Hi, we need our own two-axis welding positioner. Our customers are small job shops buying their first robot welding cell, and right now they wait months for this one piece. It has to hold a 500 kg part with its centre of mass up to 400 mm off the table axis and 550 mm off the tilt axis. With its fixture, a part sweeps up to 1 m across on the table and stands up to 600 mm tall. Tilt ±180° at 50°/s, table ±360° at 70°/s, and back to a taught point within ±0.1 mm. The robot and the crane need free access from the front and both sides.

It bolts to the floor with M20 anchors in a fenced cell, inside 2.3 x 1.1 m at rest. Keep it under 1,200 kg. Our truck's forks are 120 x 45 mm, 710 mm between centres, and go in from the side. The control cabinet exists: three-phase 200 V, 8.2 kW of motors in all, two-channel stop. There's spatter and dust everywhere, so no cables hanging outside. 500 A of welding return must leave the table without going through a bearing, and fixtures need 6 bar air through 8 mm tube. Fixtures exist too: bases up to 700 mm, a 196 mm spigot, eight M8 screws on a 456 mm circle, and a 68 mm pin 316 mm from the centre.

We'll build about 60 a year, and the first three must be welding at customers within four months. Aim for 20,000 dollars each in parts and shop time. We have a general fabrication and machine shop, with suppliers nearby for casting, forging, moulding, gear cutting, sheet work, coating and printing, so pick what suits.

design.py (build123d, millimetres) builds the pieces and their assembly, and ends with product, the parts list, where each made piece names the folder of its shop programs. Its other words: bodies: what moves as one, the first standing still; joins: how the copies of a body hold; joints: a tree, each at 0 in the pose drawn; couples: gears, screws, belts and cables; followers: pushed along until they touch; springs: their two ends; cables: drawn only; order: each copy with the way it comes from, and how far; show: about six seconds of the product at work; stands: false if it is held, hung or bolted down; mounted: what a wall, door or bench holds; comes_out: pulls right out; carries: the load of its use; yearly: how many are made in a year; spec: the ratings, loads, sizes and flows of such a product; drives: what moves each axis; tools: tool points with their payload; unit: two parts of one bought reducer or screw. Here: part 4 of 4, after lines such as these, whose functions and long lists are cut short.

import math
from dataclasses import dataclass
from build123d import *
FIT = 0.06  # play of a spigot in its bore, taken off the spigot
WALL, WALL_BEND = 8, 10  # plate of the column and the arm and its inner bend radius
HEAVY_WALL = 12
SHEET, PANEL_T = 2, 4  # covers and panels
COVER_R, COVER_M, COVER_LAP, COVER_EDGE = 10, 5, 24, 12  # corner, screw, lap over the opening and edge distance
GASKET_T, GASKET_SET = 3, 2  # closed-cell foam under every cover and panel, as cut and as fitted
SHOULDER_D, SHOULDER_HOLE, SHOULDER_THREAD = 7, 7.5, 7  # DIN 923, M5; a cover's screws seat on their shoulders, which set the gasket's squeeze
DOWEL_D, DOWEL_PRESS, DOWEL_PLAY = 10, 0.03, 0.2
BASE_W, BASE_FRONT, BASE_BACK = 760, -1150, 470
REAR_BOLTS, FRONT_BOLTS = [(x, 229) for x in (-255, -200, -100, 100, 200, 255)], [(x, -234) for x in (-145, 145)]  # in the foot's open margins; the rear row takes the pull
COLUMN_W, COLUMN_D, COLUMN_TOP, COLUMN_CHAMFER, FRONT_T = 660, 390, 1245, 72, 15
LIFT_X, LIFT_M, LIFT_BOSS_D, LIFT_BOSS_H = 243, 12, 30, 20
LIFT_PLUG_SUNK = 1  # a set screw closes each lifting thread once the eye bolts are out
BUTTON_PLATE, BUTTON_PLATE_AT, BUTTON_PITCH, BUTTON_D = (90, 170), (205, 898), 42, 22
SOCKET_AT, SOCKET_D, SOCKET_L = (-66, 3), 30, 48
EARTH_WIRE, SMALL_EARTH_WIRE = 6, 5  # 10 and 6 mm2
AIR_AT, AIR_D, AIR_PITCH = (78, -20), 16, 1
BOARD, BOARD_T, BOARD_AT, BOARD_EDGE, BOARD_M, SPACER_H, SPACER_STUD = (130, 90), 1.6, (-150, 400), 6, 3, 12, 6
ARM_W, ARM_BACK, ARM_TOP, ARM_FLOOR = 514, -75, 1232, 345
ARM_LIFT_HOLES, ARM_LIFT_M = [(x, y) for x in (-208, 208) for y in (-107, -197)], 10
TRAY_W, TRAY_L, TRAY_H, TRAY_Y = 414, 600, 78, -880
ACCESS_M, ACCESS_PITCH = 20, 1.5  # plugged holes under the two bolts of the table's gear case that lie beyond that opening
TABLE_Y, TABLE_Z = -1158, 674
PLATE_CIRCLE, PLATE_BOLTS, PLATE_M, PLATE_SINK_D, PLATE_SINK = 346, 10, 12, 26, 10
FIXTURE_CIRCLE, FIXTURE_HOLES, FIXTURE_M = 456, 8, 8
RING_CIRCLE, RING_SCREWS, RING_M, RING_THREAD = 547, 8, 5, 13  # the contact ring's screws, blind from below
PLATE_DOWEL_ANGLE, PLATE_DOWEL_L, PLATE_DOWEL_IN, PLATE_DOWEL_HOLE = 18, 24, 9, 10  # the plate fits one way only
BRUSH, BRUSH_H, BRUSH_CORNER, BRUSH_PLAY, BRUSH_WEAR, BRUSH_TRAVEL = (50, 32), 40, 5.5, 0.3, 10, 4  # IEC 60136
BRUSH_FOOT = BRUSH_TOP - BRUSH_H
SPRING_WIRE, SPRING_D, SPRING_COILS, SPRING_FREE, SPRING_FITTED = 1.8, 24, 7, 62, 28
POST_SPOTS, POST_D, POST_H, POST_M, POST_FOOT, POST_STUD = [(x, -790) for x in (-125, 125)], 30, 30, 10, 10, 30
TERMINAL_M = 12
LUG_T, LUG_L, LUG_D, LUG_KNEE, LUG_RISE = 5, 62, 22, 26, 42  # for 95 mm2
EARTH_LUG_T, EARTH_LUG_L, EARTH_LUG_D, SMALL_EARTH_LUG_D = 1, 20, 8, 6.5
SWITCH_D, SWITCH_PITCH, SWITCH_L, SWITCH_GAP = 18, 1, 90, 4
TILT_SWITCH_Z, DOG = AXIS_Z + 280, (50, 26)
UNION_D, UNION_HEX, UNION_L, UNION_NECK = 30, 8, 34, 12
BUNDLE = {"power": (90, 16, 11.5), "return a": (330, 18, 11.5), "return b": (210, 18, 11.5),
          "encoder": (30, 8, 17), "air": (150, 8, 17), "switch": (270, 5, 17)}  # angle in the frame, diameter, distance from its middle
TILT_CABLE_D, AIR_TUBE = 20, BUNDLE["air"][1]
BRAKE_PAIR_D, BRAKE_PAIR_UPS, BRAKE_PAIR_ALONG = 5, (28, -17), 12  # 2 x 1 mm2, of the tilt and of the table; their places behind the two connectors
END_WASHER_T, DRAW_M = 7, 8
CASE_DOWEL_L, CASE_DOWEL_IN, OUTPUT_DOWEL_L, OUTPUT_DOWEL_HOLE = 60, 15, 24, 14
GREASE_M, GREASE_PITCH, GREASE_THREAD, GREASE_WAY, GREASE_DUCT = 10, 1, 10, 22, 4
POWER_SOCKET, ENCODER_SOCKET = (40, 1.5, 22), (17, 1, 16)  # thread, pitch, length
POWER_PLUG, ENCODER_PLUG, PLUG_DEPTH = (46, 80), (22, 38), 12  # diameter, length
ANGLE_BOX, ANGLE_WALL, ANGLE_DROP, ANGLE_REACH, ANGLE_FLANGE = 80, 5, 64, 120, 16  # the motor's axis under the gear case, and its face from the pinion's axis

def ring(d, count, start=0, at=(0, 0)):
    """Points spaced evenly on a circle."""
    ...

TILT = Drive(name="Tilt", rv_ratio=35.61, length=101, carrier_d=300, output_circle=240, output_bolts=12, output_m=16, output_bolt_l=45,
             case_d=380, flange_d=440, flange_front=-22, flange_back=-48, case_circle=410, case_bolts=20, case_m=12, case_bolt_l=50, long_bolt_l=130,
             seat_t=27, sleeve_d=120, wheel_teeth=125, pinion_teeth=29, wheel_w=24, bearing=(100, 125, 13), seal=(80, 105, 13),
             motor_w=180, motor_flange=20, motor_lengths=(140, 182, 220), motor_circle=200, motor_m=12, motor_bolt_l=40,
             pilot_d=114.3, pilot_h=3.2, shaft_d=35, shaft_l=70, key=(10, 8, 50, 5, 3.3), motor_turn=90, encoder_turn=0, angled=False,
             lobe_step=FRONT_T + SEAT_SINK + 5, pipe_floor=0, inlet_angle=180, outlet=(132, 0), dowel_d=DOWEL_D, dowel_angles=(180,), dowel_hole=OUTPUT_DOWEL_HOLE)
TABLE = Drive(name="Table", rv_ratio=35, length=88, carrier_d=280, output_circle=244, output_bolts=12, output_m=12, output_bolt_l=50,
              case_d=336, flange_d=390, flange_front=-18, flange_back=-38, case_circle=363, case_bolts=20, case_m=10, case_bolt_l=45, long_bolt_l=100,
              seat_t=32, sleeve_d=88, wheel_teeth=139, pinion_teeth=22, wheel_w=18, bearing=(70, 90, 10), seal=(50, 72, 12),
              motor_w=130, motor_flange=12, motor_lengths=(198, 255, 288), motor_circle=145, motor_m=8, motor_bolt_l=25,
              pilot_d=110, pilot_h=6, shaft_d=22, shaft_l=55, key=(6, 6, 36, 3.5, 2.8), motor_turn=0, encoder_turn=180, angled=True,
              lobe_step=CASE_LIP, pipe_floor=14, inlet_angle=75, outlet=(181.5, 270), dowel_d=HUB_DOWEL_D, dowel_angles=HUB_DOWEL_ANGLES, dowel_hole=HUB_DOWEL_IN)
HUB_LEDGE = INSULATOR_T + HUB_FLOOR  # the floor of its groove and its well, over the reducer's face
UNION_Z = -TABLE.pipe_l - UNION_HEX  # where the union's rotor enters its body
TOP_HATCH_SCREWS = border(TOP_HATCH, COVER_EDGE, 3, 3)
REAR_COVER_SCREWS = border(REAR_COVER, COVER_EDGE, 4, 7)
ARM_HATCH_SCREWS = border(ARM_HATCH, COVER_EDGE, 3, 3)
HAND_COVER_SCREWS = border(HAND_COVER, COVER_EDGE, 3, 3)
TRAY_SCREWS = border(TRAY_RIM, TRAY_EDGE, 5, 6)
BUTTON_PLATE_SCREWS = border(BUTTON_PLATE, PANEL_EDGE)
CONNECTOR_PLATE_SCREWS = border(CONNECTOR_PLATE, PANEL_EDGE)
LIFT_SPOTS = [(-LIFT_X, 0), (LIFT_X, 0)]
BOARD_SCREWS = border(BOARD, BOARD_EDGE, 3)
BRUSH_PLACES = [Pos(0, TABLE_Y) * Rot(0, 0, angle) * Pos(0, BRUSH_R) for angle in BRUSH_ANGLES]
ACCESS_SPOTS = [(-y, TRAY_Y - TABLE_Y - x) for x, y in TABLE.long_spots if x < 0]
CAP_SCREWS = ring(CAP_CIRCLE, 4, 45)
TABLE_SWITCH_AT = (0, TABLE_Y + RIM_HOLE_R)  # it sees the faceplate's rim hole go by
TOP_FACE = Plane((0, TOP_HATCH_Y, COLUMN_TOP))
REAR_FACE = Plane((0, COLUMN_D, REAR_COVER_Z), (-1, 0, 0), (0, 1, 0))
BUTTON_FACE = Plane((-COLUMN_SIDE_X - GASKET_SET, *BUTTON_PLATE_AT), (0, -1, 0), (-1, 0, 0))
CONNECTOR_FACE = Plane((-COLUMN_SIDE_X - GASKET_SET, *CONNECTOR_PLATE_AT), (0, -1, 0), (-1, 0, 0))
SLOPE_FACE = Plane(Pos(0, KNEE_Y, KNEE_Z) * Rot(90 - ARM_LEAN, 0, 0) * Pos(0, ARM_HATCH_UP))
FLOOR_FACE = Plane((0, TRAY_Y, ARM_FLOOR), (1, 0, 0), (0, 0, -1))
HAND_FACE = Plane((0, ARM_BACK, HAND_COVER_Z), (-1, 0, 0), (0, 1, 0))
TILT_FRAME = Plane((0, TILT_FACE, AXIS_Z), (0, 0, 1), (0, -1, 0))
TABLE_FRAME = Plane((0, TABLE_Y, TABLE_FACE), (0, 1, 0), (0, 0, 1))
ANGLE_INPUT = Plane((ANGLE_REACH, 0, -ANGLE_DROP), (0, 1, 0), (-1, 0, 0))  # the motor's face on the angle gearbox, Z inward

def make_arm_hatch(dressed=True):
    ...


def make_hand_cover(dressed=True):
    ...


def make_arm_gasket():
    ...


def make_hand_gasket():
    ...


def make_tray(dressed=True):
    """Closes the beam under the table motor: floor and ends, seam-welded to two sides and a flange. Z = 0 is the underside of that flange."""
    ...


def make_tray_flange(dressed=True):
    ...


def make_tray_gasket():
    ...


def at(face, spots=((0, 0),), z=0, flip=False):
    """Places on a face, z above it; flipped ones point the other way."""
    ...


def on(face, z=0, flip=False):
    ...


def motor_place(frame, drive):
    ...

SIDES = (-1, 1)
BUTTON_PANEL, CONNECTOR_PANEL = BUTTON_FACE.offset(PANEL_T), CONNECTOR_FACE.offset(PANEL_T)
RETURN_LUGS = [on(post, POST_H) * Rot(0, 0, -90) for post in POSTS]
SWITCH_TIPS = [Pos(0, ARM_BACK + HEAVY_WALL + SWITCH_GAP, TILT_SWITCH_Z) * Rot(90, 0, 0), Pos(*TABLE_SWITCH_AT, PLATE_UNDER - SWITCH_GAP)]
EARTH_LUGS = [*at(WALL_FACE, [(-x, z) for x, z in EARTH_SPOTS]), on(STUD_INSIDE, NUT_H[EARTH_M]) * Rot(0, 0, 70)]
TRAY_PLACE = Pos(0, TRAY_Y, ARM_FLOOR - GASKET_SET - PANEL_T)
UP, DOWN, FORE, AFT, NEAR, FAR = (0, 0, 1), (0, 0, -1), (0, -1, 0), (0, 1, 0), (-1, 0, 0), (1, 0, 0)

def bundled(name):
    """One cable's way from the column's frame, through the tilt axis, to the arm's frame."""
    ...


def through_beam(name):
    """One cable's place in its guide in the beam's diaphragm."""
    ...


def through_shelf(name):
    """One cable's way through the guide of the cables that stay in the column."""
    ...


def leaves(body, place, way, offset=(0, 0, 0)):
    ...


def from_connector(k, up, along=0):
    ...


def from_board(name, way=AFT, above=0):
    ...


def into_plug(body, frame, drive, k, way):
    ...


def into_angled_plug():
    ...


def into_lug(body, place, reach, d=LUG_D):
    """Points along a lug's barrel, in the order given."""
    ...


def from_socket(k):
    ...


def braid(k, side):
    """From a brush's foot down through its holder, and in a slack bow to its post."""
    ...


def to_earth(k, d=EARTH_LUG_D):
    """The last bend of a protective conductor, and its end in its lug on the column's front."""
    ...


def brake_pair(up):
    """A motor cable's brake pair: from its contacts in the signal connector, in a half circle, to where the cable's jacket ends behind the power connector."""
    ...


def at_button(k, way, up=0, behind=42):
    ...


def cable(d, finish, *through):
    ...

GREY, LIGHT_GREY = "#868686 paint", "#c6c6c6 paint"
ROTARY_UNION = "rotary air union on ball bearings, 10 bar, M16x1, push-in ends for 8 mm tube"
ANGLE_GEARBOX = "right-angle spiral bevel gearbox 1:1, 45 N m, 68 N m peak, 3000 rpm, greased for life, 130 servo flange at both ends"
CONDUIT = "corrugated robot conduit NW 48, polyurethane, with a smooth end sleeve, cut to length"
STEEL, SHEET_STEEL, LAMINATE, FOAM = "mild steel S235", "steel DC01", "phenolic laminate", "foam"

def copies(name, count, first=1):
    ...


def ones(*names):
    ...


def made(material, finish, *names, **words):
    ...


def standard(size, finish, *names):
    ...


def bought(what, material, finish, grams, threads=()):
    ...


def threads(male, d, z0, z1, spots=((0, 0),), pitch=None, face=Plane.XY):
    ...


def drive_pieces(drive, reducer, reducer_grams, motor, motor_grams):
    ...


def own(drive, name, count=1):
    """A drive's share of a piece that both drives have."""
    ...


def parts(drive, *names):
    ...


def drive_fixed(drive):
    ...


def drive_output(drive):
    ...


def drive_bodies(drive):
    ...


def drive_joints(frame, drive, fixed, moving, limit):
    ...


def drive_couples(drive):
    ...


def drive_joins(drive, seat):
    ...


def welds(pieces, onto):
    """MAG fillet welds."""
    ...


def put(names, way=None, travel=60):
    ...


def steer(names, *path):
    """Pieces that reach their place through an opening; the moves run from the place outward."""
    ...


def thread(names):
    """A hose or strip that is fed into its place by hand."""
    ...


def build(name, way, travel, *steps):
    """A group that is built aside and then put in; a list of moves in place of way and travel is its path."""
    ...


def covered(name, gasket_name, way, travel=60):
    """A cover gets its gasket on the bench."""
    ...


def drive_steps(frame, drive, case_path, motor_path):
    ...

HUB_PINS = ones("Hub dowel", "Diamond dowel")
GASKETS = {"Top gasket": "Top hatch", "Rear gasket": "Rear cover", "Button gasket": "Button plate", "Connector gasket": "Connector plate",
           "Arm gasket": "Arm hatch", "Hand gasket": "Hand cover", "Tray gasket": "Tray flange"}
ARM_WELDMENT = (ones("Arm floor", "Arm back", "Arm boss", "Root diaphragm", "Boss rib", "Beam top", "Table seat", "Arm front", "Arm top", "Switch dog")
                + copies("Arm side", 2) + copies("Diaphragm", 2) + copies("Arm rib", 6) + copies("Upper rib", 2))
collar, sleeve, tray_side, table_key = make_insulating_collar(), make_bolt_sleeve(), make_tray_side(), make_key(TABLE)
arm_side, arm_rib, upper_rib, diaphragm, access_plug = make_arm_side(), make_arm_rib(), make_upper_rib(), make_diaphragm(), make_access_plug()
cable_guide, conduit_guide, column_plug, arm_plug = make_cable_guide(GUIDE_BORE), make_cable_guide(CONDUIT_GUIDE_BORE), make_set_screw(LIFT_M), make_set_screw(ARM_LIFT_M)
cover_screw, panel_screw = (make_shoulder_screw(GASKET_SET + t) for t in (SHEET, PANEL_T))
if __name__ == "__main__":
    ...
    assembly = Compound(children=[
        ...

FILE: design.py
        on(SLOPE_FACE, GASKET_SET) * make_arm_hatch(),  # Arm hatch-1
        on(SLOPE_FACE, GASKET_SET) * make_arm_gasket(),  # Arm gasket-1
        on(HAND_FACE, GASKET_SET) * make_hand_cover(),  # Hand cover-1
        on(HAND_FACE, GASKET_SET) * make_hand_gasket(),  # Hand gasket-1
        TRAY_PLACE * make_tray(),  # Tray-1
        *[TRAY_PLACE * on(Plane.YZ, side * (TRAY_W - SHEET) / 2 - SHEET / 2) * tray_side for side in SIDES],  # Tray side
        on(FLOOR_FACE, GASKET_SET) * make_tray_flange(),  # Tray flange-1
        on(FLOOR_FACE, GASKET_SET) * make_tray_gasket(),  # Tray gasket-1
        *[place * cover_screw for place in at(TOP_FACE, TOP_HATCH_SCREWS)],  # Top hatch screw
        *[place * cover_screw for place in at(REAR_FACE, REAR_COVER_SCREWS)],  # Rear cover screw
        *[place * cover_screw for place in at(SLOPE_FACE, ARM_HATCH_SCREWS)],  # Arm hatch screw
        *[place * cover_screw for place in at(HAND_FACE, HAND_COVER_SCREWS)],  # Hand cover screw
        *[place * panel_screw for place in at(FLOOR_FACE, TRAY_SCREWS)],  # Tray screw
        *[place * panel_screw for place in at(BUTTON_FACE, BUTTON_PLATE_SCREWS, -GASKET_SET) + at(CONNECTOR_FACE, CONNECTOR_PLATE_SCREWS, -GASKET_SET)],  # Panel screw
        *[place * access_plug for place in at(FLOOR_FACE, ACCESS_SPOTS)],  # Access plug
        *[place * column_plug for place in at(TOP_FACE, LIFT_SPOTS, -WALL - LIFT_PLUG_SUNK)],  # Column lifting plug
        *[place * arm_plug for place in at(Plane.XY, ARM_LIFT_HOLES, ARM_TOP - LIFT_PLUG_SUNK)],  # Arm lifting plug
    ])

product = {
    "name": "Two-axis L-type welding positioner, 500 kg",
    "yearly": 60,  # built to order
    "pieces": {
        **made(STEEL, GREY, "Rail", "Fork tube", "Cross member", "Deck", "Foot", "Middle pad", "Cheek", "Earth boss", "Column pad",
               "Column foot", "Column near side", "Column far side", "Column back", "Shelf", "Column rib", "Column gusset", "Lifting boss", "Tilt seat",
               "Arm back", "Arm boss", "Arm side", "Diaphragm", "Root diaphragm", "Boss rib", "Frame bracket", "Table seat", "Arm front", "Arm top",
               "Arm rib", "Upper rib", "Switch dog"),
        **made(STEEL, GREY, "Column front", threads=threads(False, SWITCH_D, 0, FRONT_T, [(0, TILT_SWITCH_Z)], SWITCH_PITCH)),
        **made(STEEL, GREY, "Beam top", threads=threads(False, SWITCH_D, 0, HEAVY_WALL, [TABLE_SWITCH_AT], SWITCH_PITCH)),
        **made(STEEL, GREY, "Arm floor", threads=threads(False, ACCESS_M, 0, -WALL, ACCESS_SPOTS, ACCESS_PITCH, FLOOR_FACE)),
        **made(SHEET_STEEL, LIGHT_GREY, "Top hatch", "Rear cover", "Arm hatch", "Hand cover", "Tray", "Tray side", "Tray flange"),
        **made(FOAM, "black rubber", *GASKETS),  # closed-cell EPDM
        **made(SHEET_STEEL, GREY, "Button plate", "Connector plate"),
        **made(SHEET_STEEL, "zinc steel", "Pipe cap", "Union stay"),
        **made(STEEL, "zinc steel", "Clamp ring"),
        **made("steel C45", "#868686 steel", "Faceplate"),
        **made("steel C45", "blackened steel", "Hub"),
        **made(LAMINATE, "dark grey plastic", "Base insulator", "Plate insulator", "Bolt insulator", "Bolt sleeve", "Insulating collar", "Brush holder"),
        **made("copper", "copper", "Contact ring"),
        **made("spring steel", "steel", "Brush spring"),
        **made("FR4", "green plastic", "Junction board"),
        **drive_pieces(TILT, "hollow RV cycloidal reducer, size 320C, 35.61:1, 3136 N m, with a grease port in its carrier", (18500, 3000, 11000, 600, 26000, 4500),
                       "AC servo motor 200 V 4.4 kW 28 N m 1500 rpm, class H, sealed shaft, with PTC thermal protector, 24 V brake and absolute encoder", (12500, 3200, 5500, 800)),
        **drive_pieces(TABLE, "hollow RV cycloidal reducer, size 260C, 35:1, 2548 N m, with a grease port in its case", (16500, 2400, 7500, 550, 26000, 3000),
                       "AC servo motor 200 V 3.8 kW 15 N m 2500 rpm, class H, sealed shaft, with PTC thermal protector, 24 V brake and absolute encoder", (9600, 2000, 4400, 400)),
        "Angle gearbox": bought(ANGLE_GEARBOX, "aluminium", "dark grey paint", 4200, threads(False, TABLE.motor_m, 0, ANGLE_FLANGE, ring(TABLE.motor_circle, 4, 45), face=ANGLE_INPUT)),
        "Gearbox input": bought(ANGLE_GEARBOX, "steel", "steel", 900),
        "Gearbox output": bought(ANGLE_GEARBOX, "steel", "steel", 600, threads(False, DRAW_M, TABLE.shaft_l, TABLE.shaft_l - 20)),
        # Every screw of the drives, the arm, the hub, the faceplate and the column goes in with threadlocker; the grease fittings and the lifting plugs go in with thread sealant.
        **standard("ISO4762 M12x45", "blackened steel", "Column bolt"),
        **standard(f"ISO4762 M{TILT.output_m}x{TILT.output_bolt_l}", "blackened steel", "Arm bolt"),
        **standard("ISO4762 M12x30", "zinc steel", "Socket bolt"),
        **standard("ISO4762 M6x20", "blackened steel", "Wheel screw"),
        **standard("ISO4762 M6x30", "zinc steel", "Earth stud"),
        **standard("ISO4762 M6x12", "zinc steel", "Earth screw"),
        **standard("ISO4762 M6x60", "zinc steel", "Frame screw"),
        **standard("ISO4762 M5x16", "zinc steel", "Holder screw", "Ring screw"),
        **standard("ISO4762 M5x16", "blackened steel", "Pipe screw"),
        **standard("ISO4762 M4x8", "zinc steel", "Connector screw"),
        **standard("ISO4762 M3x6", "zinc steel", "Board screw"),
        **standard("ISO7380 M5x10", "zinc steel", "Pipe cap screw", "Stay screw"),
        **standard(f"ISO4026 M{LIFT_M}x{LIFT_M}", "blackened steel", "Column lifting plug"),
        **standard(f"ISO4026 M{ARM_LIFT_M}x{ARM_LIFT_M}", "blackened steel", "Arm lifting plug"),
        **standard("ISO10642 M8x25", "blackened steel", "Draw screw"),
        **standard("ISO7089 M12", "blackened steel", "Washer"),
        **standard("ISO7089 M12", "zinc steel", "Post washer"),
        **standard("ISO7089 M6", "zinc steel", "Earth washer"),
        **standard("ISO4032 M12", "zinc steel", "Brush nut"),
        **standard("ISO4032 M6", "zinc steel", "Earth nut"),
        **standard(f"ISO2338 {DOWEL_D}x{CASE_DOWEL_L}", "steel", "Case dowel"),
        **standard(f"ISO2338 {DOWEL_D}x{OUTPUT_DOWEL_L}", "steel", "Output dowel"),
        "Plate dowel": bought(f"hardened diamond locating pin, shank {DOWEL_D} m6, head {DOWEL_D - FIT:g} x {PLATE_DOWEL_IN}, {PLATE_DOWEL_L} long", "steel", "steel", 13),
        "Plate bolt": bought("low-head socket screw DIN 7984 M12x30", "steel", "blackened steel", 34, threads(True, PLATE_M, 0, -30)),
        "Hub bolt": bought(f"low-head socket screw DIN 7984 M{TABLE.output_m}x{TABLE.output_bolt_l}, class 010.9", "steel", "blackened steel", 52, threads(True, TABLE.output_m, 0, -TABLE.output_bolt_l)),
        **{name: bought("conical spring washer DIN 6796 M12", "spring steel", "blackened steel", 12) for name in ("Spring washer", "Socket washer", "Post spring washer")},
        "Earth spring washer": bought("conical spring washer DIN 6796 M6", "spring steel", "zinc steel", 1.4),
        **{name: bought(f"pan-head shoulder screw DIN 923 M5 with a hexagon socket, shoulder {SHOULDER_D} x {GASKET_SET + t}", "steel", "zinc steel", 4, threads(True, COVER_M, 0, -SHOULDER_THREAD))
           for t, names in ((SHEET, ("Top hatch screw", "Rear cover screw", "Arm hatch screw", "Hand cover screw")), (PANEL_T, ("Tray screw", "Panel screw"))) for name in names},
        "Column washer": bought("large washer ISO 7094 M12", "steel", "blackened steel", 43),
        "Hub dowel": bought("zirconia locating pin 12 f6 x 20", "ceramic", "white plastic", 13),
        "Diamond dowel": bought("zirconia diamond locating pin 12 f6 x 20", "ceramic", "white plastic", 11),
        "Ceramic dowel": bought("zirconia locating pin 12 f6 x 32", "ceramic", "white plastic", 21),
        "Grease nipple": bought("grease nipple DIN 71412 M10x1", "steel", "zinc steel", 10, threads(True, GREASE_M, 0, -7, pitch=GREASE_PITCH)),
        "Grease plug": bought("grease relief plug M10x1, opens at 0.3 bar", "steel", "zinc steel", 9, threads(True, GREASE_M, 0, -7, pitch=GREASE_PITCH)),

        "Power plug": bought("keyed circular servo plug M40, 4 x 75 A and 2 x 30 A", "aluminium", "nickel", 260, threads(False, POWER_SOCKET[0], -PLUG_DEPTH, 0, pitch=POWER_SOCKET[1])),
        "Angled plug": bought("keyed circular servo plug M40, angled, 4 x 75 A and 2 x 30 A", "aluminium", "nickel", 300, threads(False, POWER_SOCKET[0], -PLUG_DEPTH, 0, pitch=POWER_SOCKET[1])),
        "Encoder plug": bought("keyed circular signal plug M17, 9 poles, screened", "aluminium", "nickel", 35, threads(False, ENCODER_SOCKET[0], -PLUG_DEPTH, 0, pitch=ENCODER_SOCKET[1])),
        "Brush": bought("copper-graphite earthing brush 50 x 32 x 40, 320 A, with two braids of 25 mm2", "copper", "bronze", 360),
        "Terminal post": bought("stand-off insulator with an M10 foot and an M12 terminal stud", "bakelite", "#7a2e22 plastic", 85,
                                threads(True, POST_M, 0, -POST_FOOT) + threads(True, TERMINAL_M, POST_H, POST_H + POST_STUD)),
        "Cable lug": bought("tubular cable lug 95 mm2 M12", "copper", "tin", 70),
        "Braid lug": bought("compression cable lug DIN 46235 25 mm2 M12", "copper", "tin", 17),
        "Socket lug": bought("angled tubular cable lug 95 mm2 M12", "copper", "tin", 75),
        "Union rotor": bought(ROTARY_UNION, "brass", "nickel", 55, threads(True, AIR_D, UNION_HEX, UNION_HEX + TABLE.pipe_floor, pitch=AIR_PITCH)),
        "Union body": bought(ROTARY_UNION, "brass", "nickel", 150, threads(True, AIR_D, -UNION_L, -UNION_L - UNION_NECK, pitch=AIR_PITCH)),
        "Access plug": bought("blanking plug M20x1.5", "brass", "nickel", 18, threads(True, ACCESS_M, 0, -6, pitch=ACCESS_PITCH)),
        "Earth lug": bought("tubular cable lug 10 mm2 M6", "copper", "tin", 4),
        "Small earth lug": bought("tubular cable lug 6 mm2 M6", "copper", "tin", 3),
        "Home switch": bought("inductive proximity switch M18, 24 V PNP, 8 mm", "brass", "nickel", 90, threads(True, SWITCH_D, -5, 10 - SWITCH_L, pitch=SWITCH_PITCH)),
        "Switch nut": bought("lock nut M18x1", "brass", "nickel", 8, threads(False, SWITCH_D, 0, 4, pitch=SWITCH_PITCH)),
        "Cable frame": bought("split six-line cable clamp with strain relief inserts and a seat for NW 48 conduit", "PA6", "black plastic", 300),
        "Cable guide": bought("snap bushing for a 70 mm hole", "PA6", "black plastic", 10),
        "Conduit guide": bought("snap bushing for a 70 mm hole, bore 56", "PA6", "black plastic", 18),
        "Column conduit": bought(CONDUIT, "TPU", "black plastic", 140),
        "Arm conduit": bought(CONDUIT, "TPU", "black plastic", 115),
        "Edge guard": bought("edge protection U-profile for 8 mm plate, cut to length", "rubber NBR", "black rubber", 40),
        "Spacer": bought("hexagon spacer M3x12, male and female", "brass", "brass", 3, threads(True, BOARD_M, 0, -SPACER_STUD) + threads(False, BOARD_M, SPACER_H, SPACER_H - 7)),
        "Push button": bought("push button 22 mm, 24 V 3 A, one make contact", "PA6", "#e0e0e0 plastic", 35, threads(True, BUTTON_D, 0, -18, pitch=1)),
        "Stop button": bought("latching stop button 22 mm, 24 V 3 A, two break contacts", "PA6", "#303030 plastic", 45, threads(True, BUTTON_D, 0, -18, pitch=1)),
        "Button nut": bought("panel nut M22x1", "brass", "nickel", 9, threads(False, BUTTON_D, 0, 5, pitch=1)),
        "Power connector": bought("heavy-duty bulkhead connector 10B, 6 x 70 A and earth", "aluminium", "#6e6e6e paint", 240),
        "Signal connector": bought("heavy-duty bulkhead connector 10B, 17 x 10 A and two screened 8-pole inserts", "aluminium", "#6e6e6e paint", 220),
        "Welding socket": bought("insulated welding panel socket 70-95 mm2, 500 A", "brass", "black plastic", 230, threads(True, SOCKET_D, 0, -18, pitch=1.5) + threads(False, TERMINAL_M, -SOCKET_L, 18 - SOCKET_L)),
        "Socket nut": bought("insulating panel nut M30x1.5", "PA6", "black plastic", 4, threads(False, SOCKET_D, 0, 6, pitch=1.5)),
        "Air coupling": bought("bulkhead push-in union for 8 mm tube, M16x1, with a hexagon throat", "brass", "nickel", 30, threads(True, AIR_D, 0, -22, pitch=AIR_PITCH)),
        "Coupling nut": bought("panel nut M16x1", "brass", "nickel", 5, threads(False, AIR_D, 0, 5, pitch=AIR_PITCH)),
    },
    "bodies": {
        "frame": copies("Rail", 2),
        "arm": (ARM_WELDMENT + drive_output(TILT) + drive_fixed(TABLE) + ones("Angle gearbox", "Angled plug") + copies("Table motor bolt", 4, 5) + copies("Arm bolt", TILT.output_bolts)
                + ones("Output dowel", "Union body", "Union stay", "Arm hatch", "Arm gasket", "Hand cover", "Hand gasket", "Tray", "Tray flange", "Tray gasket") + copies("Tray side", 2)
                + copies("Arm hatch screw", len(ARM_HATCH_SCREWS)) + copies("Hand cover screw", len(HAND_COVER_SCREWS)) + copies("Tray screw", len(TRAY_SCREWS))
                + copies("Access plug", 2) + copies("Arm lifting plug", len(ARM_LIFT_HOLES)) + copies("Stay screw", 2) + ["Cable frame-2", "Home switch-2", "Switch nut-2", "Coupling nut-3"]
                + copies("Frame screw", 2, 3) + copies("Cable guide", 2, 2) + copies("Conduit guide", 3, 2) + ones("Arm conduit", "Edge guard") + copies("Holder screw", 4) + copies("Braid lug", 4)
                + [copy for name in ("Brush holder", "Brush spring", "Terminal post", "Cable lug", "Post washer", "Post spring washer", "Brush nut") for copy in copies(name, 2)]),
        "table": (drive_output(TABLE) + ones("Plate insulator", "Hub", "Bolt insulator", "Clamp ring", "Faceplate", "Contact ring", "Pipe cap", "Union rotor") + ["Air coupling-2", "Coupling nut-2"]
                  + [copy for name in ("Bolt sleeve", "Spring washer", "Hub bolt") for copy in copies(name, TABLE.output_bolts)] + HUB_PINS
                  + ones("Plate dowel") + copies("Washer", PLATE_BOLTS) + copies("Plate bolt", PLATE_BOLTS) + copies("Ring screw", RING_SCREWS) + copies("Pipe cap screw", len(CAP_SCREWS))),
        **drive_bodies(TILT), **drive_bodies(TABLE),
        "table rotor": ["Table rotor-1", "Table key-2", "Gearbox input-1"],
        **{f"brush {k}": [f"Brush-{k}"] for k in (1, 2)},
    },
    # "glue" is retaining compound in a round seat, and the adhesive back of a gasket or an edge guard
    "joins": [
        *welds(copies("Fork tube", 2) + copies("Cross member", 4) + ones("Deck", "Column pad"), copies("Rail", 2)), *welds(ones("Column pad") + copies("Cross member", 4), ones("Deck")),
        *[join for k in (1, 2) for join in welds(copies("Foot", 2, 2 * k - 1) + copies("Cheek", 4, 4 * k - 3) + [f"Middle pad-{k}"], [f"Rail-{k}"])],
        *[join for k in range(1, 5) for join in welds(copies("Cheek", 2, 2 * k - 1), [f"Foot-{k}"])],
        *welds(ones("Column near side", "Column far side") + copies("Column gusset", 2), ones("Column front", "Column foot")), *welds(ones("Column foot", "Tilt seat"), ones("Column front")),
        *welds(ones("Shelf"), ones("Column front", "Column back", "Column near side", "Column far side")), *welds(ones("Column back"), ones("Column foot", "Column front", "Column near side", "Column far side")),
        *welds(copies("Lifting boss", 2), ones("Column back")), *welds(ones("Column rib"), ones("Column near side")), *welds(["Column rib-2"], ones("Column far side")),
        *welds(ones("Arm boss", "Boss rib", "Switch dog", "Arm floor", "Arm top"), ones("Arm back")), *welds(ones("Table seat", "Arm floor", "Arm front"), ones("Beam top")),
        *welds(ones("Arm floor", "Arm back", "Root diaphragm", "Boss rib", "Beam top", "Arm front", "Arm top") + copies("Diaphragm", 2), copies("Arm side", 2)),
        *welds(copies("Arm side", 2) + ones("Diaphragm", "Boss rib"), ones("Arm boss")), *welds(ones("Arm front"), ones("Arm top")), *welds(ones("Frame bracket"), ones("Shelf")),
        *welds(["Root diaphragm-1", "Diaphragm-2"], ones("Arm floor", "Beam top")), *welds(ones("Diaphragm"), ones("Arm back", "Arm front")),
        *[join for k in (1, 2) for join in welds([f"Arm rib-{k}", f"Upper rib-{k}"] + copies("Arm rib", 2, 2 * k + 1), [f"Arm side-{k}"])],
        *welds(ones("Earth boss"), ["Rail-2"]), *welds(copies("Tray side", 2), ones("Tray", "Tray flange")), *welds(ones("Tray"), ones("Tray flange")),
        *[[dowel, "Column pad-1", "glue"] for dowel in copies("Ceramic dowel", 2)], *[[dowel, "Table reducer carrier-1", "glue"] for dowel in HUB_PINS],
        *[ones(*pair) + ["glue"] for pair in (*GASKETS.items(), ("Edge guard", "Root diaphragm"))],
        *drive_joins(TILT, "Tilt seat-1"), *drive_joins(TABLE, "Table seat-1"),
        ["Output dowel-1", "Arm boss-1", "press"], ["Plate dowel-1", "Hub-1", "press"],
        *[[guide, wall, "snap"] for guide, wall in zip(copies("Cable guide", 3) + copies("Conduit guide", 4), ones("Shelf") + 2 * ["Diaphragm-2"] + ones("Shelf", "Tilt pipe", "Tilt pipe", "Diaphragm"))],
        ["Column conduit-1", "Cable frame-1", "clamp"], ["Arm conduit-1", "Cable frame-2", "clamp"],
    ],
    "joints": [
        *drive_joints(TILT_FRAME, TILT, "frame", "arm", 180), *drive_joints(TABLE_FRAME, TABLE, "arm", "table", 360),
        {"name": "table rotor", "type": "hinge", "on": "arm", "moves": "table rotor", "at": tuple(motor_place(TABLE_FRAME, TABLE).position), "axis": FORE},
        # A brush follows the ring as it wears, and lifts out of its holder.
        *[{"name": f"brush {k}", "type": "slide", "on": "arm", "moves": f"brush {k}", "at": tuple(on(place, BRUSH_FOOT).position), "axis": UP, "range": [-BRUSH_TRAVEL, BRUSH_WEAR], "comes_out": True}
          for k, place in enumerate(BRUSH_PLACES, 1)],
    ],
    "couples": [*drive_couples(TILT), *drive_couples(TABLE), {"follows": "table rotor", "drive": "table pinion", "ratio": 1, "between": ones("Gearbox input", "Gearbox output"), "unit": True}],
    "followers": [{"joint": f"brush {k}", "between": [f"Brush-{k}", "Contact ring-1"], "toward": 1} for k in (1, 2)],
    "springs": [{"copy": f"Brush spring-{k}", "from": ["arm", tuple(on(place, BRUSH_FOOT - SPRING_FITTED).position)], "to": [f"brush {k}", tuple(on(place, BRUSH_FOOT).position)]}
                for k, place in enumerate(BRUSH_PLACES, 1)],
    # Tilt: 28 N m x 153.5 x 0.8 = 3440 N m, held to the reducer's 3136 and 7840; 50 deg/s is 1280 rpm.
    # Table: 15 N m x 0.97 in the angle gearbox x 221.1 x 0.8 = 2574 N m, held to the reducer's 2548 and 6370; 70 deg/s is 2580 rpm, of the motor's 3000 at most.
    # The payload asks 1962 N m of it at 400 mm and 2453 at 500 mm, the brushes 10, and a start in 0.5 s 210.
    "drives": [{"joint": "tilt", "by": parts(TILT, "motor", "rotor"), "rated": 3136, "peak": 7840, "speed": 50, "brake": True},
               {"joint": "table", "by": parts(TABLE, "motor", "rotor"), "rated": 2548, "peak": 6370, "speed": 70, "brake": True}],
    "tools": [{"on": "Faceplate-1", "at": (0, TABLE_Y, TABLE_Z), "payload_kg": 500}],
    # Rails, all from the cabinet, which is left out:
    #   3 x 200 V from servo drive 1, 27 A (68 A peak): power connector, 70 A > 4 x 10 mm2, screened > plug, 75 A > tilt motor.
    #   3 x 200 V from servo drive 2, 17 A (43 A peak): power connector, 70 A > 4 x 6 mm2, screened, through the tilt axis > plug, 75 A > table motor.
    #   24 V from the two brake relays, 1.3 A and 0.9 A: signal connector > a 2 x 1 mm2 pair in each motor cable > brake. Each winding's PTC is read by its encoder.
    #   5 V 0.2 A and the serial pair of each drive: a screened insert of the signal connector > one unbroken cable, its screen clamped all round at both ends > encoder.
    #   3.6 V from a cell for each encoder: junction board > backup lead > the encoder's backup pair, at its insert.
    #   24 V 0.1 A from the PLC: signal connector > trunk > junction board > both home switches, start and reset buttons > PLC inputs.
    #   24 V, two channels from the safety relay: signal connector > a cable of its own > stop button; it takes the torque off both drives and drops both brakes.
    #   Earth: four screws on bare spots of the column's front take one conductor each: 10 mm2 from the power connector, 10 mm2 to the stud for the site's bonding lead,
    #     and the core of each motor cable, which earths its motor and the arm. The base is insulated from the column, and has a boss for a bonding lead of its own.
    #   The fuses and the drives' overcurrent trips are in the cabinet.
    #   Welding return, 500 A: faceplate > contact ring > two brushes > 4 x 25 mm2 braids, each in its own lug > posts > 2 x 95 mm2 (280 A each, bundled at 45 C) > welding socket, insulated from bearings and frame.
    #   Air, 6 bar: coupling on the column > 8 mm tube through the tilt axis > rotary union > tube in the table's pipe > coupling in the table's bore.
    # All lines that pass the tilt axis are torsion grades, good for 180 degrees a metre.
    "cables": [
        cable(TILT_CABLE_D, "orange rubber", from_connector(0, 18), ("frame", (-208, 220, 424), (0, -0.25, 1)), *through_shelf("power"),
              ("frame", (-260, 120, 950), (-0.05, 0, 1)), ("frame", (-262, 159, 1019), (0, 0.85, 0.5)), *into_plug("frame", TILT_FRAME, TILT, 0, FAR)),
        cable(BUNDLE["power"][1], "orange rubber", from_connector(0, -8), ("frame", (-97, 291, 340), (1, 0.25, 0)), *bundled("power"),
              ("arm", (-40, -364, 442), (-0.3, -1, -0.05)), through_beam("power"), *into_angled_plug()),
        cable(8, "green rubber", from_connector(1, 22, -6), ("frame", (-178, 182, 430), (0.1, 0, 1)), *through_shelf("encoder"), ("frame", (-170, 305, 995), UP), *into_plug("frame", TILT_FRAME, TILT, 1, FAR)),
        cable(8, "green rubber", from_connector(1, 4, -6), ("frame", (-78, 260, 324), (1, 0.4, -0.2)), *bundled("encoder"),
              through_beam("encoder"), ("arm", (139, -562, 419), (0, -1, -0.25)), *into_plug("arm", TABLE_FRAME, TABLE, 1, NEAR)),
        cable(8, "grey rubber", from_connector(1, -20, 6), ("frame", (-238, 148, 318), (1, -0.9, 0.4)), from_board("trunk", FORE, 45), from_board("trunk", FORE)),
        cable(5, "grey rubber", from_connector(1, 4, 8), ("frame", (-225, 145, 338), (1, -0.5, 0)), ("frame", (-140, 100, 375), (0.8, -0.4, 0.6)), from_board("backup", FORE, 25), from_board("backup", FORE)),
        cable(5, "grey rubber", from_board("tilt switch"), *through_shelf("switch"), ("frame", (-185, 130, 1095), UP), ("frame", (-70, 115, TILT_SWITCH_Z), FAR),
              leaves("frame", SWITCH_TIPS[0], FORE, (0, 0, -SWITCH_L - 15)), leaves("frame", SWITCH_TIPS[0], FORE, (0, 0, -SWITCH_L))),
        cable(5, "grey rubber", from_board("table switch"), *bundled("switch"), through_beam("switch"), ("arm", (28, -752, 480), (-0.25, -1, 0.05)),
              leaves("arm", SWITCH_TIPS[1], UP, (0, 0, -SWITCH_L - 30)), leaves("arm", SWITCH_TIPS[1], UP, (0, 0, -SWITCH_L))),
        cable(6, "grey rubber", from_board("buttons"), *through_shelf("buttons"), at_button(1, UP, -55, 100), at_button(1, NEAR, -4)),
        cable(3, "grey rubber", at_button(1, FAR, 5), at_button(0, UP, -BUTTON_PITCH / 2, 58), at_button(0, NEAR, -5)),
        cable(6, "grey rubber", from_connector(1, 22, 8), ("frame", (-235, 150, 410), (0.3, -0.3, 1)), *through_shelf("stop"), ("frame", (-190, 150, 735), (-0.2, 0.6, 1)), at_button(2, UP, -40, 75), at_button(2, NEAR)),
        cable(SMALL_EARTH_WIRE, "yellow rubber", from_connector(0, 2, -12), ("frame", (-235, 171, 345), (0.1, -1, 0.05)), *to_earth(0, SMALL_EARTH_LUG_D)),
        cable(EARTH_WIRE, "yellow rubber", *into_lug("frame", EARTH_LUGS[4], (14, 17), EARTH_LUG_D), *to_earth(1)),
        cable(EARTH_WIRE, "yellow rubber", from_connector(0, 5, 12), ("frame", (-241, 181, 318), (0, -1, -0.5)), *to_earth(2)),
        cable(EARTH_WIRE, "yellow rubber", from_connector(0, -26), ("frame", (-241, 195, 298), (0.15, -1, -0.4)), *to_earth(3)),
        cable(BUNDLE["return b"][1], "black rubber", *from_socket(0), ("frame", (-80, 268, 355), (1, 0.35, 0.1)), *bundled("return b"),
              ("arm", (-61, -358, 431), (-0.55, -1, 0)), through_beam("return b"), *into_lug("arm", RETURN_LUGS[0], (LUG_L + 3, LUG_L / 2))),
        cable(BUNDLE["return a"][1], "black rubber", *from_socket(1), ("frame", (-83, 278, 328), (1, 0, 0.2)), *bundled("return a"),
              ("arm", (87, -324, 428), (0.7, -1, -0.2)), through_beam("return a"), *into_lug("arm", RETURN_LUGS[1], (LUG_L + 3, LUG_L / 2))),
        *[braid(k, side) for k in (0, 1) for side in SIDES],
        cable(AIR_TUBE, "blue plastic", leaves("frame", CONNECTOR_PANEL.location, FAR, (*AIR_AT, -12)), leaves("frame", CONNECTOR_PANEL.location, FAR, (*AIR_AT, -32)),
              ("frame", (-128, 257, 300), (0.25, 1, 0.05)), *bundled("air"), through_beam("air"), ("arm", (-101, -724, 432), (0.1, -1, -0.2)),
              *[leaves("arm", on(TABLE_FRAME, UNION_Z - UNION_L), UP, (0, 0, z)) for z in (-UNION_NECK, 0)]),
        cable(AIR_TUBE, "blue plastic", *[leaves("table", on(TABLE_FRAME, z), UP) for z in (-TABLE.pipe_l, HUB_LEDGE)]),
        *[brake_pair(up) for up in BRAKE_PAIR_UPS],
    ],
    # Each weldment is stress-relieved, machined and painted before anything is screwed to it. The harness is laid and clamped in the arm on the bench,
    # and drawn through the tilt pipe as the arm is hoisted; the column's split frame is closed on it last, with the tilt at zero
    "order": [
        put(copies("Foot", 4) + copies("Middle pad", 2)), put(copies("Rail", 2), UP), put(copies("Fork tube", 2), FAR, BASE_W + 40), put(copies("Cross member", 4), UP, 200),
        put(ones("Deck"), UP), put(copies("Cheek", 8), UP, 160), put(ones("Earth boss"), FAR), put(ones("Column pad"), UP), put(copies("Ceramic dowel", 2), UP), put(ones("Base insulator"), UP),
        *build("column", UP, 100, put(ones("Column foot")), put(ones("Column front"), UP), put(ones("Tilt seat"), FORE), put(copies("Column gusset", 2), FORE),
               put(ones("Column near side", "Column far side"), AFT, 400), put(ones("Shelf"), AFT, 400), put(ones("Frame bracket"), AFT, 200), put(ones("Column rib"), NEAR), put(["Column rib-2"], FAR),
               *build("column back", (0, 1, 1), 100, put(ones("Column back")), put(copies("Lifting boss", 2), DOWN))),
        *[step for name in ("Insulating collar", "Column washer", "Column bolt")
          for step in (put(copies(name, len(REAR_BOLTS)), UP, COLUMN_TOP), steer(copies(name, len(FRONT_BOLTS), len(REAR_BOLTS) + 1), (0, 0, 250), (0, -300, 0)))],
        steer(ones("Cable guide", "Conduit guide"), (0, 0, 70), (20, 0, 0), (0, 400, 0)),
        *drive_steps(TILT_FRAME, TILT, [(0, 103, 0), (0, 0, -24), (0, 320, 0)], [(0, 84, 0), (0, 0, -30), (0, 320, 0)]), put(["Conduit guide-2"], FORE), put(["Conduit guide-3"], AFT, 320),
        put(ones("Cable frame"), AFT, 400), thread(ones("Column conduit")), put(copies("Frame screw", 2), AFT, 400),
        put(ones("Power plug") + own(TILT, "Encoder plug"), NEAR, 30), put(ones("Home switch"), AFT, 100), put(ones("Switch nut"), AFT),
        *build("arm", FORE, 100, put(ones("Arm floor")), *build("arm back", UP, 60, put(ones("Arm back")), put(ones("Arm boss"), FORE), put(ones("Switch dog"), AFT)),
               put(ones("Arm side"), NEAR), put(["Arm side-2"], FAR), put(["Root diaphragm-1", "Diaphragm-2"], UP, 260), put(ones("Diaphragm", "Boss rib"), FORE, 260),
               *build("beam top", UP, 100, put(ones("Beam top")), put(ones("Table seat"), UP)), put(ones("Arm front"), FORE), put(ones("Arm top"), UP),
               put(["Arm rib-1", "Arm rib-3", "Arm rib-4", "Upper rib-1"], NEAR), put(["Arm rib-2", "Arm rib-5", "Arm rib-6", "Upper rib-2"], FAR),
               steer(["Conduit guide-4"], (0, 0, 15), (0, 60, 0), (0, 0, 145), (0, -300, 0)), steer(copies("Cable guide", 2, 2), (0, -150, 0), (0, 0, -260)), thread(ones("Edge guard")),
               steer(["Cable frame-2"], (0, 60, 0), (0, 0, -40), (0, 300, 0)), thread(ones("Arm conduit")), put(copies("Frame screw", 2, 3), AFT, 260),
               *covered("Hand cover", "Hand gasket", AFT), put(copies("Hand cover screw", len(HAND_COVER_SCREWS)), AFT),
               *drive_steps(TABLE_FRAME, TABLE, [(0, 0, -55), (0, 30, 0), (0, 0, -15), (0, 200, 0), (0, 0, -240)], [(0, 0, -300)]), put(copies("Access plug", 2), DOWN),
               put(ones("Union rotor", "Union body"), DOWN, 200), put(ones("Union stay"), DOWN, 200), put(copies("Stay screw", 2) + ["Coupling nut-3"], DOWN, 200),
               *[step for k in (1, 2) for step in build(f"brush {k}", DOWN, 340, put([f"Brush holder-{k}"]), put([f"Brush spring-{k}"], UP, 80), put([f"Brush-{k}"], UP))],
               put(copies("Holder screw", 4) + copies("Terminal post", 2), DOWN, 260), put(copies("Cable lug", 2), DOWN, 260), *[put(copies("Braid lug", 4)[k::2], DOWN, 260) for k in (0, 1)],
               *[put(copies(name, 2), DOWN, 260) for name in ("Post washer", "Post spring washer", "Brush nut")],
               put(["Home switch-2"], UP, 100), put(["Switch nut-2"], UP, 100),
               put(ones("Angled plug"), NEAR, 30), put(own(TABLE, "Encoder plug"), FAR, 30),
               *build("tray", DOWN, 100, put(ones("Tray")), put(copies("Tray side", 2), UP, 100), put(ones("Tray flange"), UP), put(ones("Tray gasket"), UP)),
               put(copies("Tray screw", len(TRAY_SCREWS)), DOWN, 100), put(ones("Output dowel"), AFT)),
        put(copies("Arm bolt", TILT.output_bolts), FORE, 280), put(HUB_PINS, UP), put(ones("Plate insulator"), UP),
        *build("hub", UP, 60, put(ones("Hub")), put(ones("Plate dowel"), UP)), put(ones("Bolt insulator"), UP), put(copies("Bolt sleeve", TABLE.output_bolts), UP), put(ones("Clamp ring"), UP),
        put(copies("Spring washer", TABLE.output_bolts), UP), put(copies("Hub bolt", TABLE.output_bolts), UP),
        *build("faceplate", UP, 100, put(ones("Faceplate")), put(ones("Contact ring"), DOWN), put(copies("Ring screw", RING_SCREWS), DOWN)),
        put(copies("Washer", PLATE_BOLTS), UP), put(copies("Plate bolt", PLATE_BOLTS), UP),
        *build("pipe cap", UP, 80, put(ones("Pipe cap")), put(["Air coupling-2"], DOWN), put(["Coupling nut-2"], UP)), put(copies("Pipe cap screw", len(CAP_SCREWS)), UP),
        put(copies("Spacer", len(BOARD_SCREWS)), AFT), put(ones("Junction board"), AFT), put(copies("Board screw", len(BOARD_SCREWS)), AFT),
        *[put(names, AFT, 400) for names in (ones("Small earth lug") + copies("Earth lug", 3), copies("Earth washer", 4), copies("Earth spring washer", 4), copies("Earth screw", 4))],
        *[put([name], FAR) for name in ("Earth washer-9", "Earth washer-7", "Earth spring washer-7", "Earth screw-5")],
        *build("buttons", NEAR, 80, put(ones("Button plate")), put(ones("Button gasket"), FAR), put(copies("Push button", 2) + ones("Stop button"), NEAR), put(copies("Button nut", 3), FAR)),
        *build("connectors", NEAR, 140, put(ones("Connector plate")), put(ones("Connector gasket"), FAR),
               *build("earth stud", FAR, 60, put(ones("Earth stud")), *[put([name], NEAR) for name in ("Earth spring washer-5", "Earth washer-5", "Earth lug-4", "Earth nut-1")]),
               *[put([name], NEAR) for name in ("Earth nut-2", "Earth washer-8", "Earth washer-6", "Earth spring washer-6", "Earth nut-3")],
               put(ones("Power connector", "Signal connector", "Welding socket", "Air coupling"), NEAR), put(copies("Connector screw", 8), NEAR), put(ones("Socket nut", "Coupling nut"), FAR),
               *[put([name], FAR) for name in copies("Socket lug", 2) + ones("Socket washer", "Socket bolt")]),
        put(copies("Panel screw", 8), NEAR),
        *covered("Top hatch", "Top gasket", UP), put(copies("Top hatch screw", len(TOP_HATCH_SCREWS)), UP),
        *covered("Rear cover", "Rear gasket", AFT), put(copies("Rear cover screw", len(REAR_COVER_SCREWS)), AFT),
        *covered("Arm hatch", "Arm gasket", SLOPE_FACE.z_dir), put(copies("Arm hatch screw", len(ARM_HATCH_SCREWS)), SLOPE_FACE.z_dir),
        put(copies("Column lifting plug", len(LIFT_SPOTS)) + copies("Arm lifting plug", len(ARM_LIFT_HOLES)), UP),
    ],
    "show": [{"move": {"tilt": 45, "table": 65}, "seconds": 1.5}, {"move": {"table": 170}, "seconds": 1.5, "steady": True},
             {"move": {"tilt": 90, "table": 235}, "seconds": 1.5}, {"move": {"tilt": 0, "table": 360}, "seconds": 2.9}],
    "carries": [{"on": ["Faceplate-1"], "newtons": 4900}],
    "stands": False,
    "mounted": copies("Foot", 4),
    "spec": {"grams": 1000000, "volts": 200, "watts": 8200, "mates": [["Faceplate-1", f"PCD {FIXTURE_CIRCLE}"]],
             "loads": [{"on": "Faceplate-1", "newtons": 4900, "way": DOWN}, {"joint": "tilt", "newton_metres": 2700}, {"joint": "table", "newton_metres": 1960}],
             "flows": [{"of": "air", "bar": 6, "in": tuple(at(CONNECTOR_PANEL, [AIR_AT], 10)[0].position), "out": tuple(on(TABLE_FRAME, HUB_LEDGE + 20).position), "bore": 5}]},
}
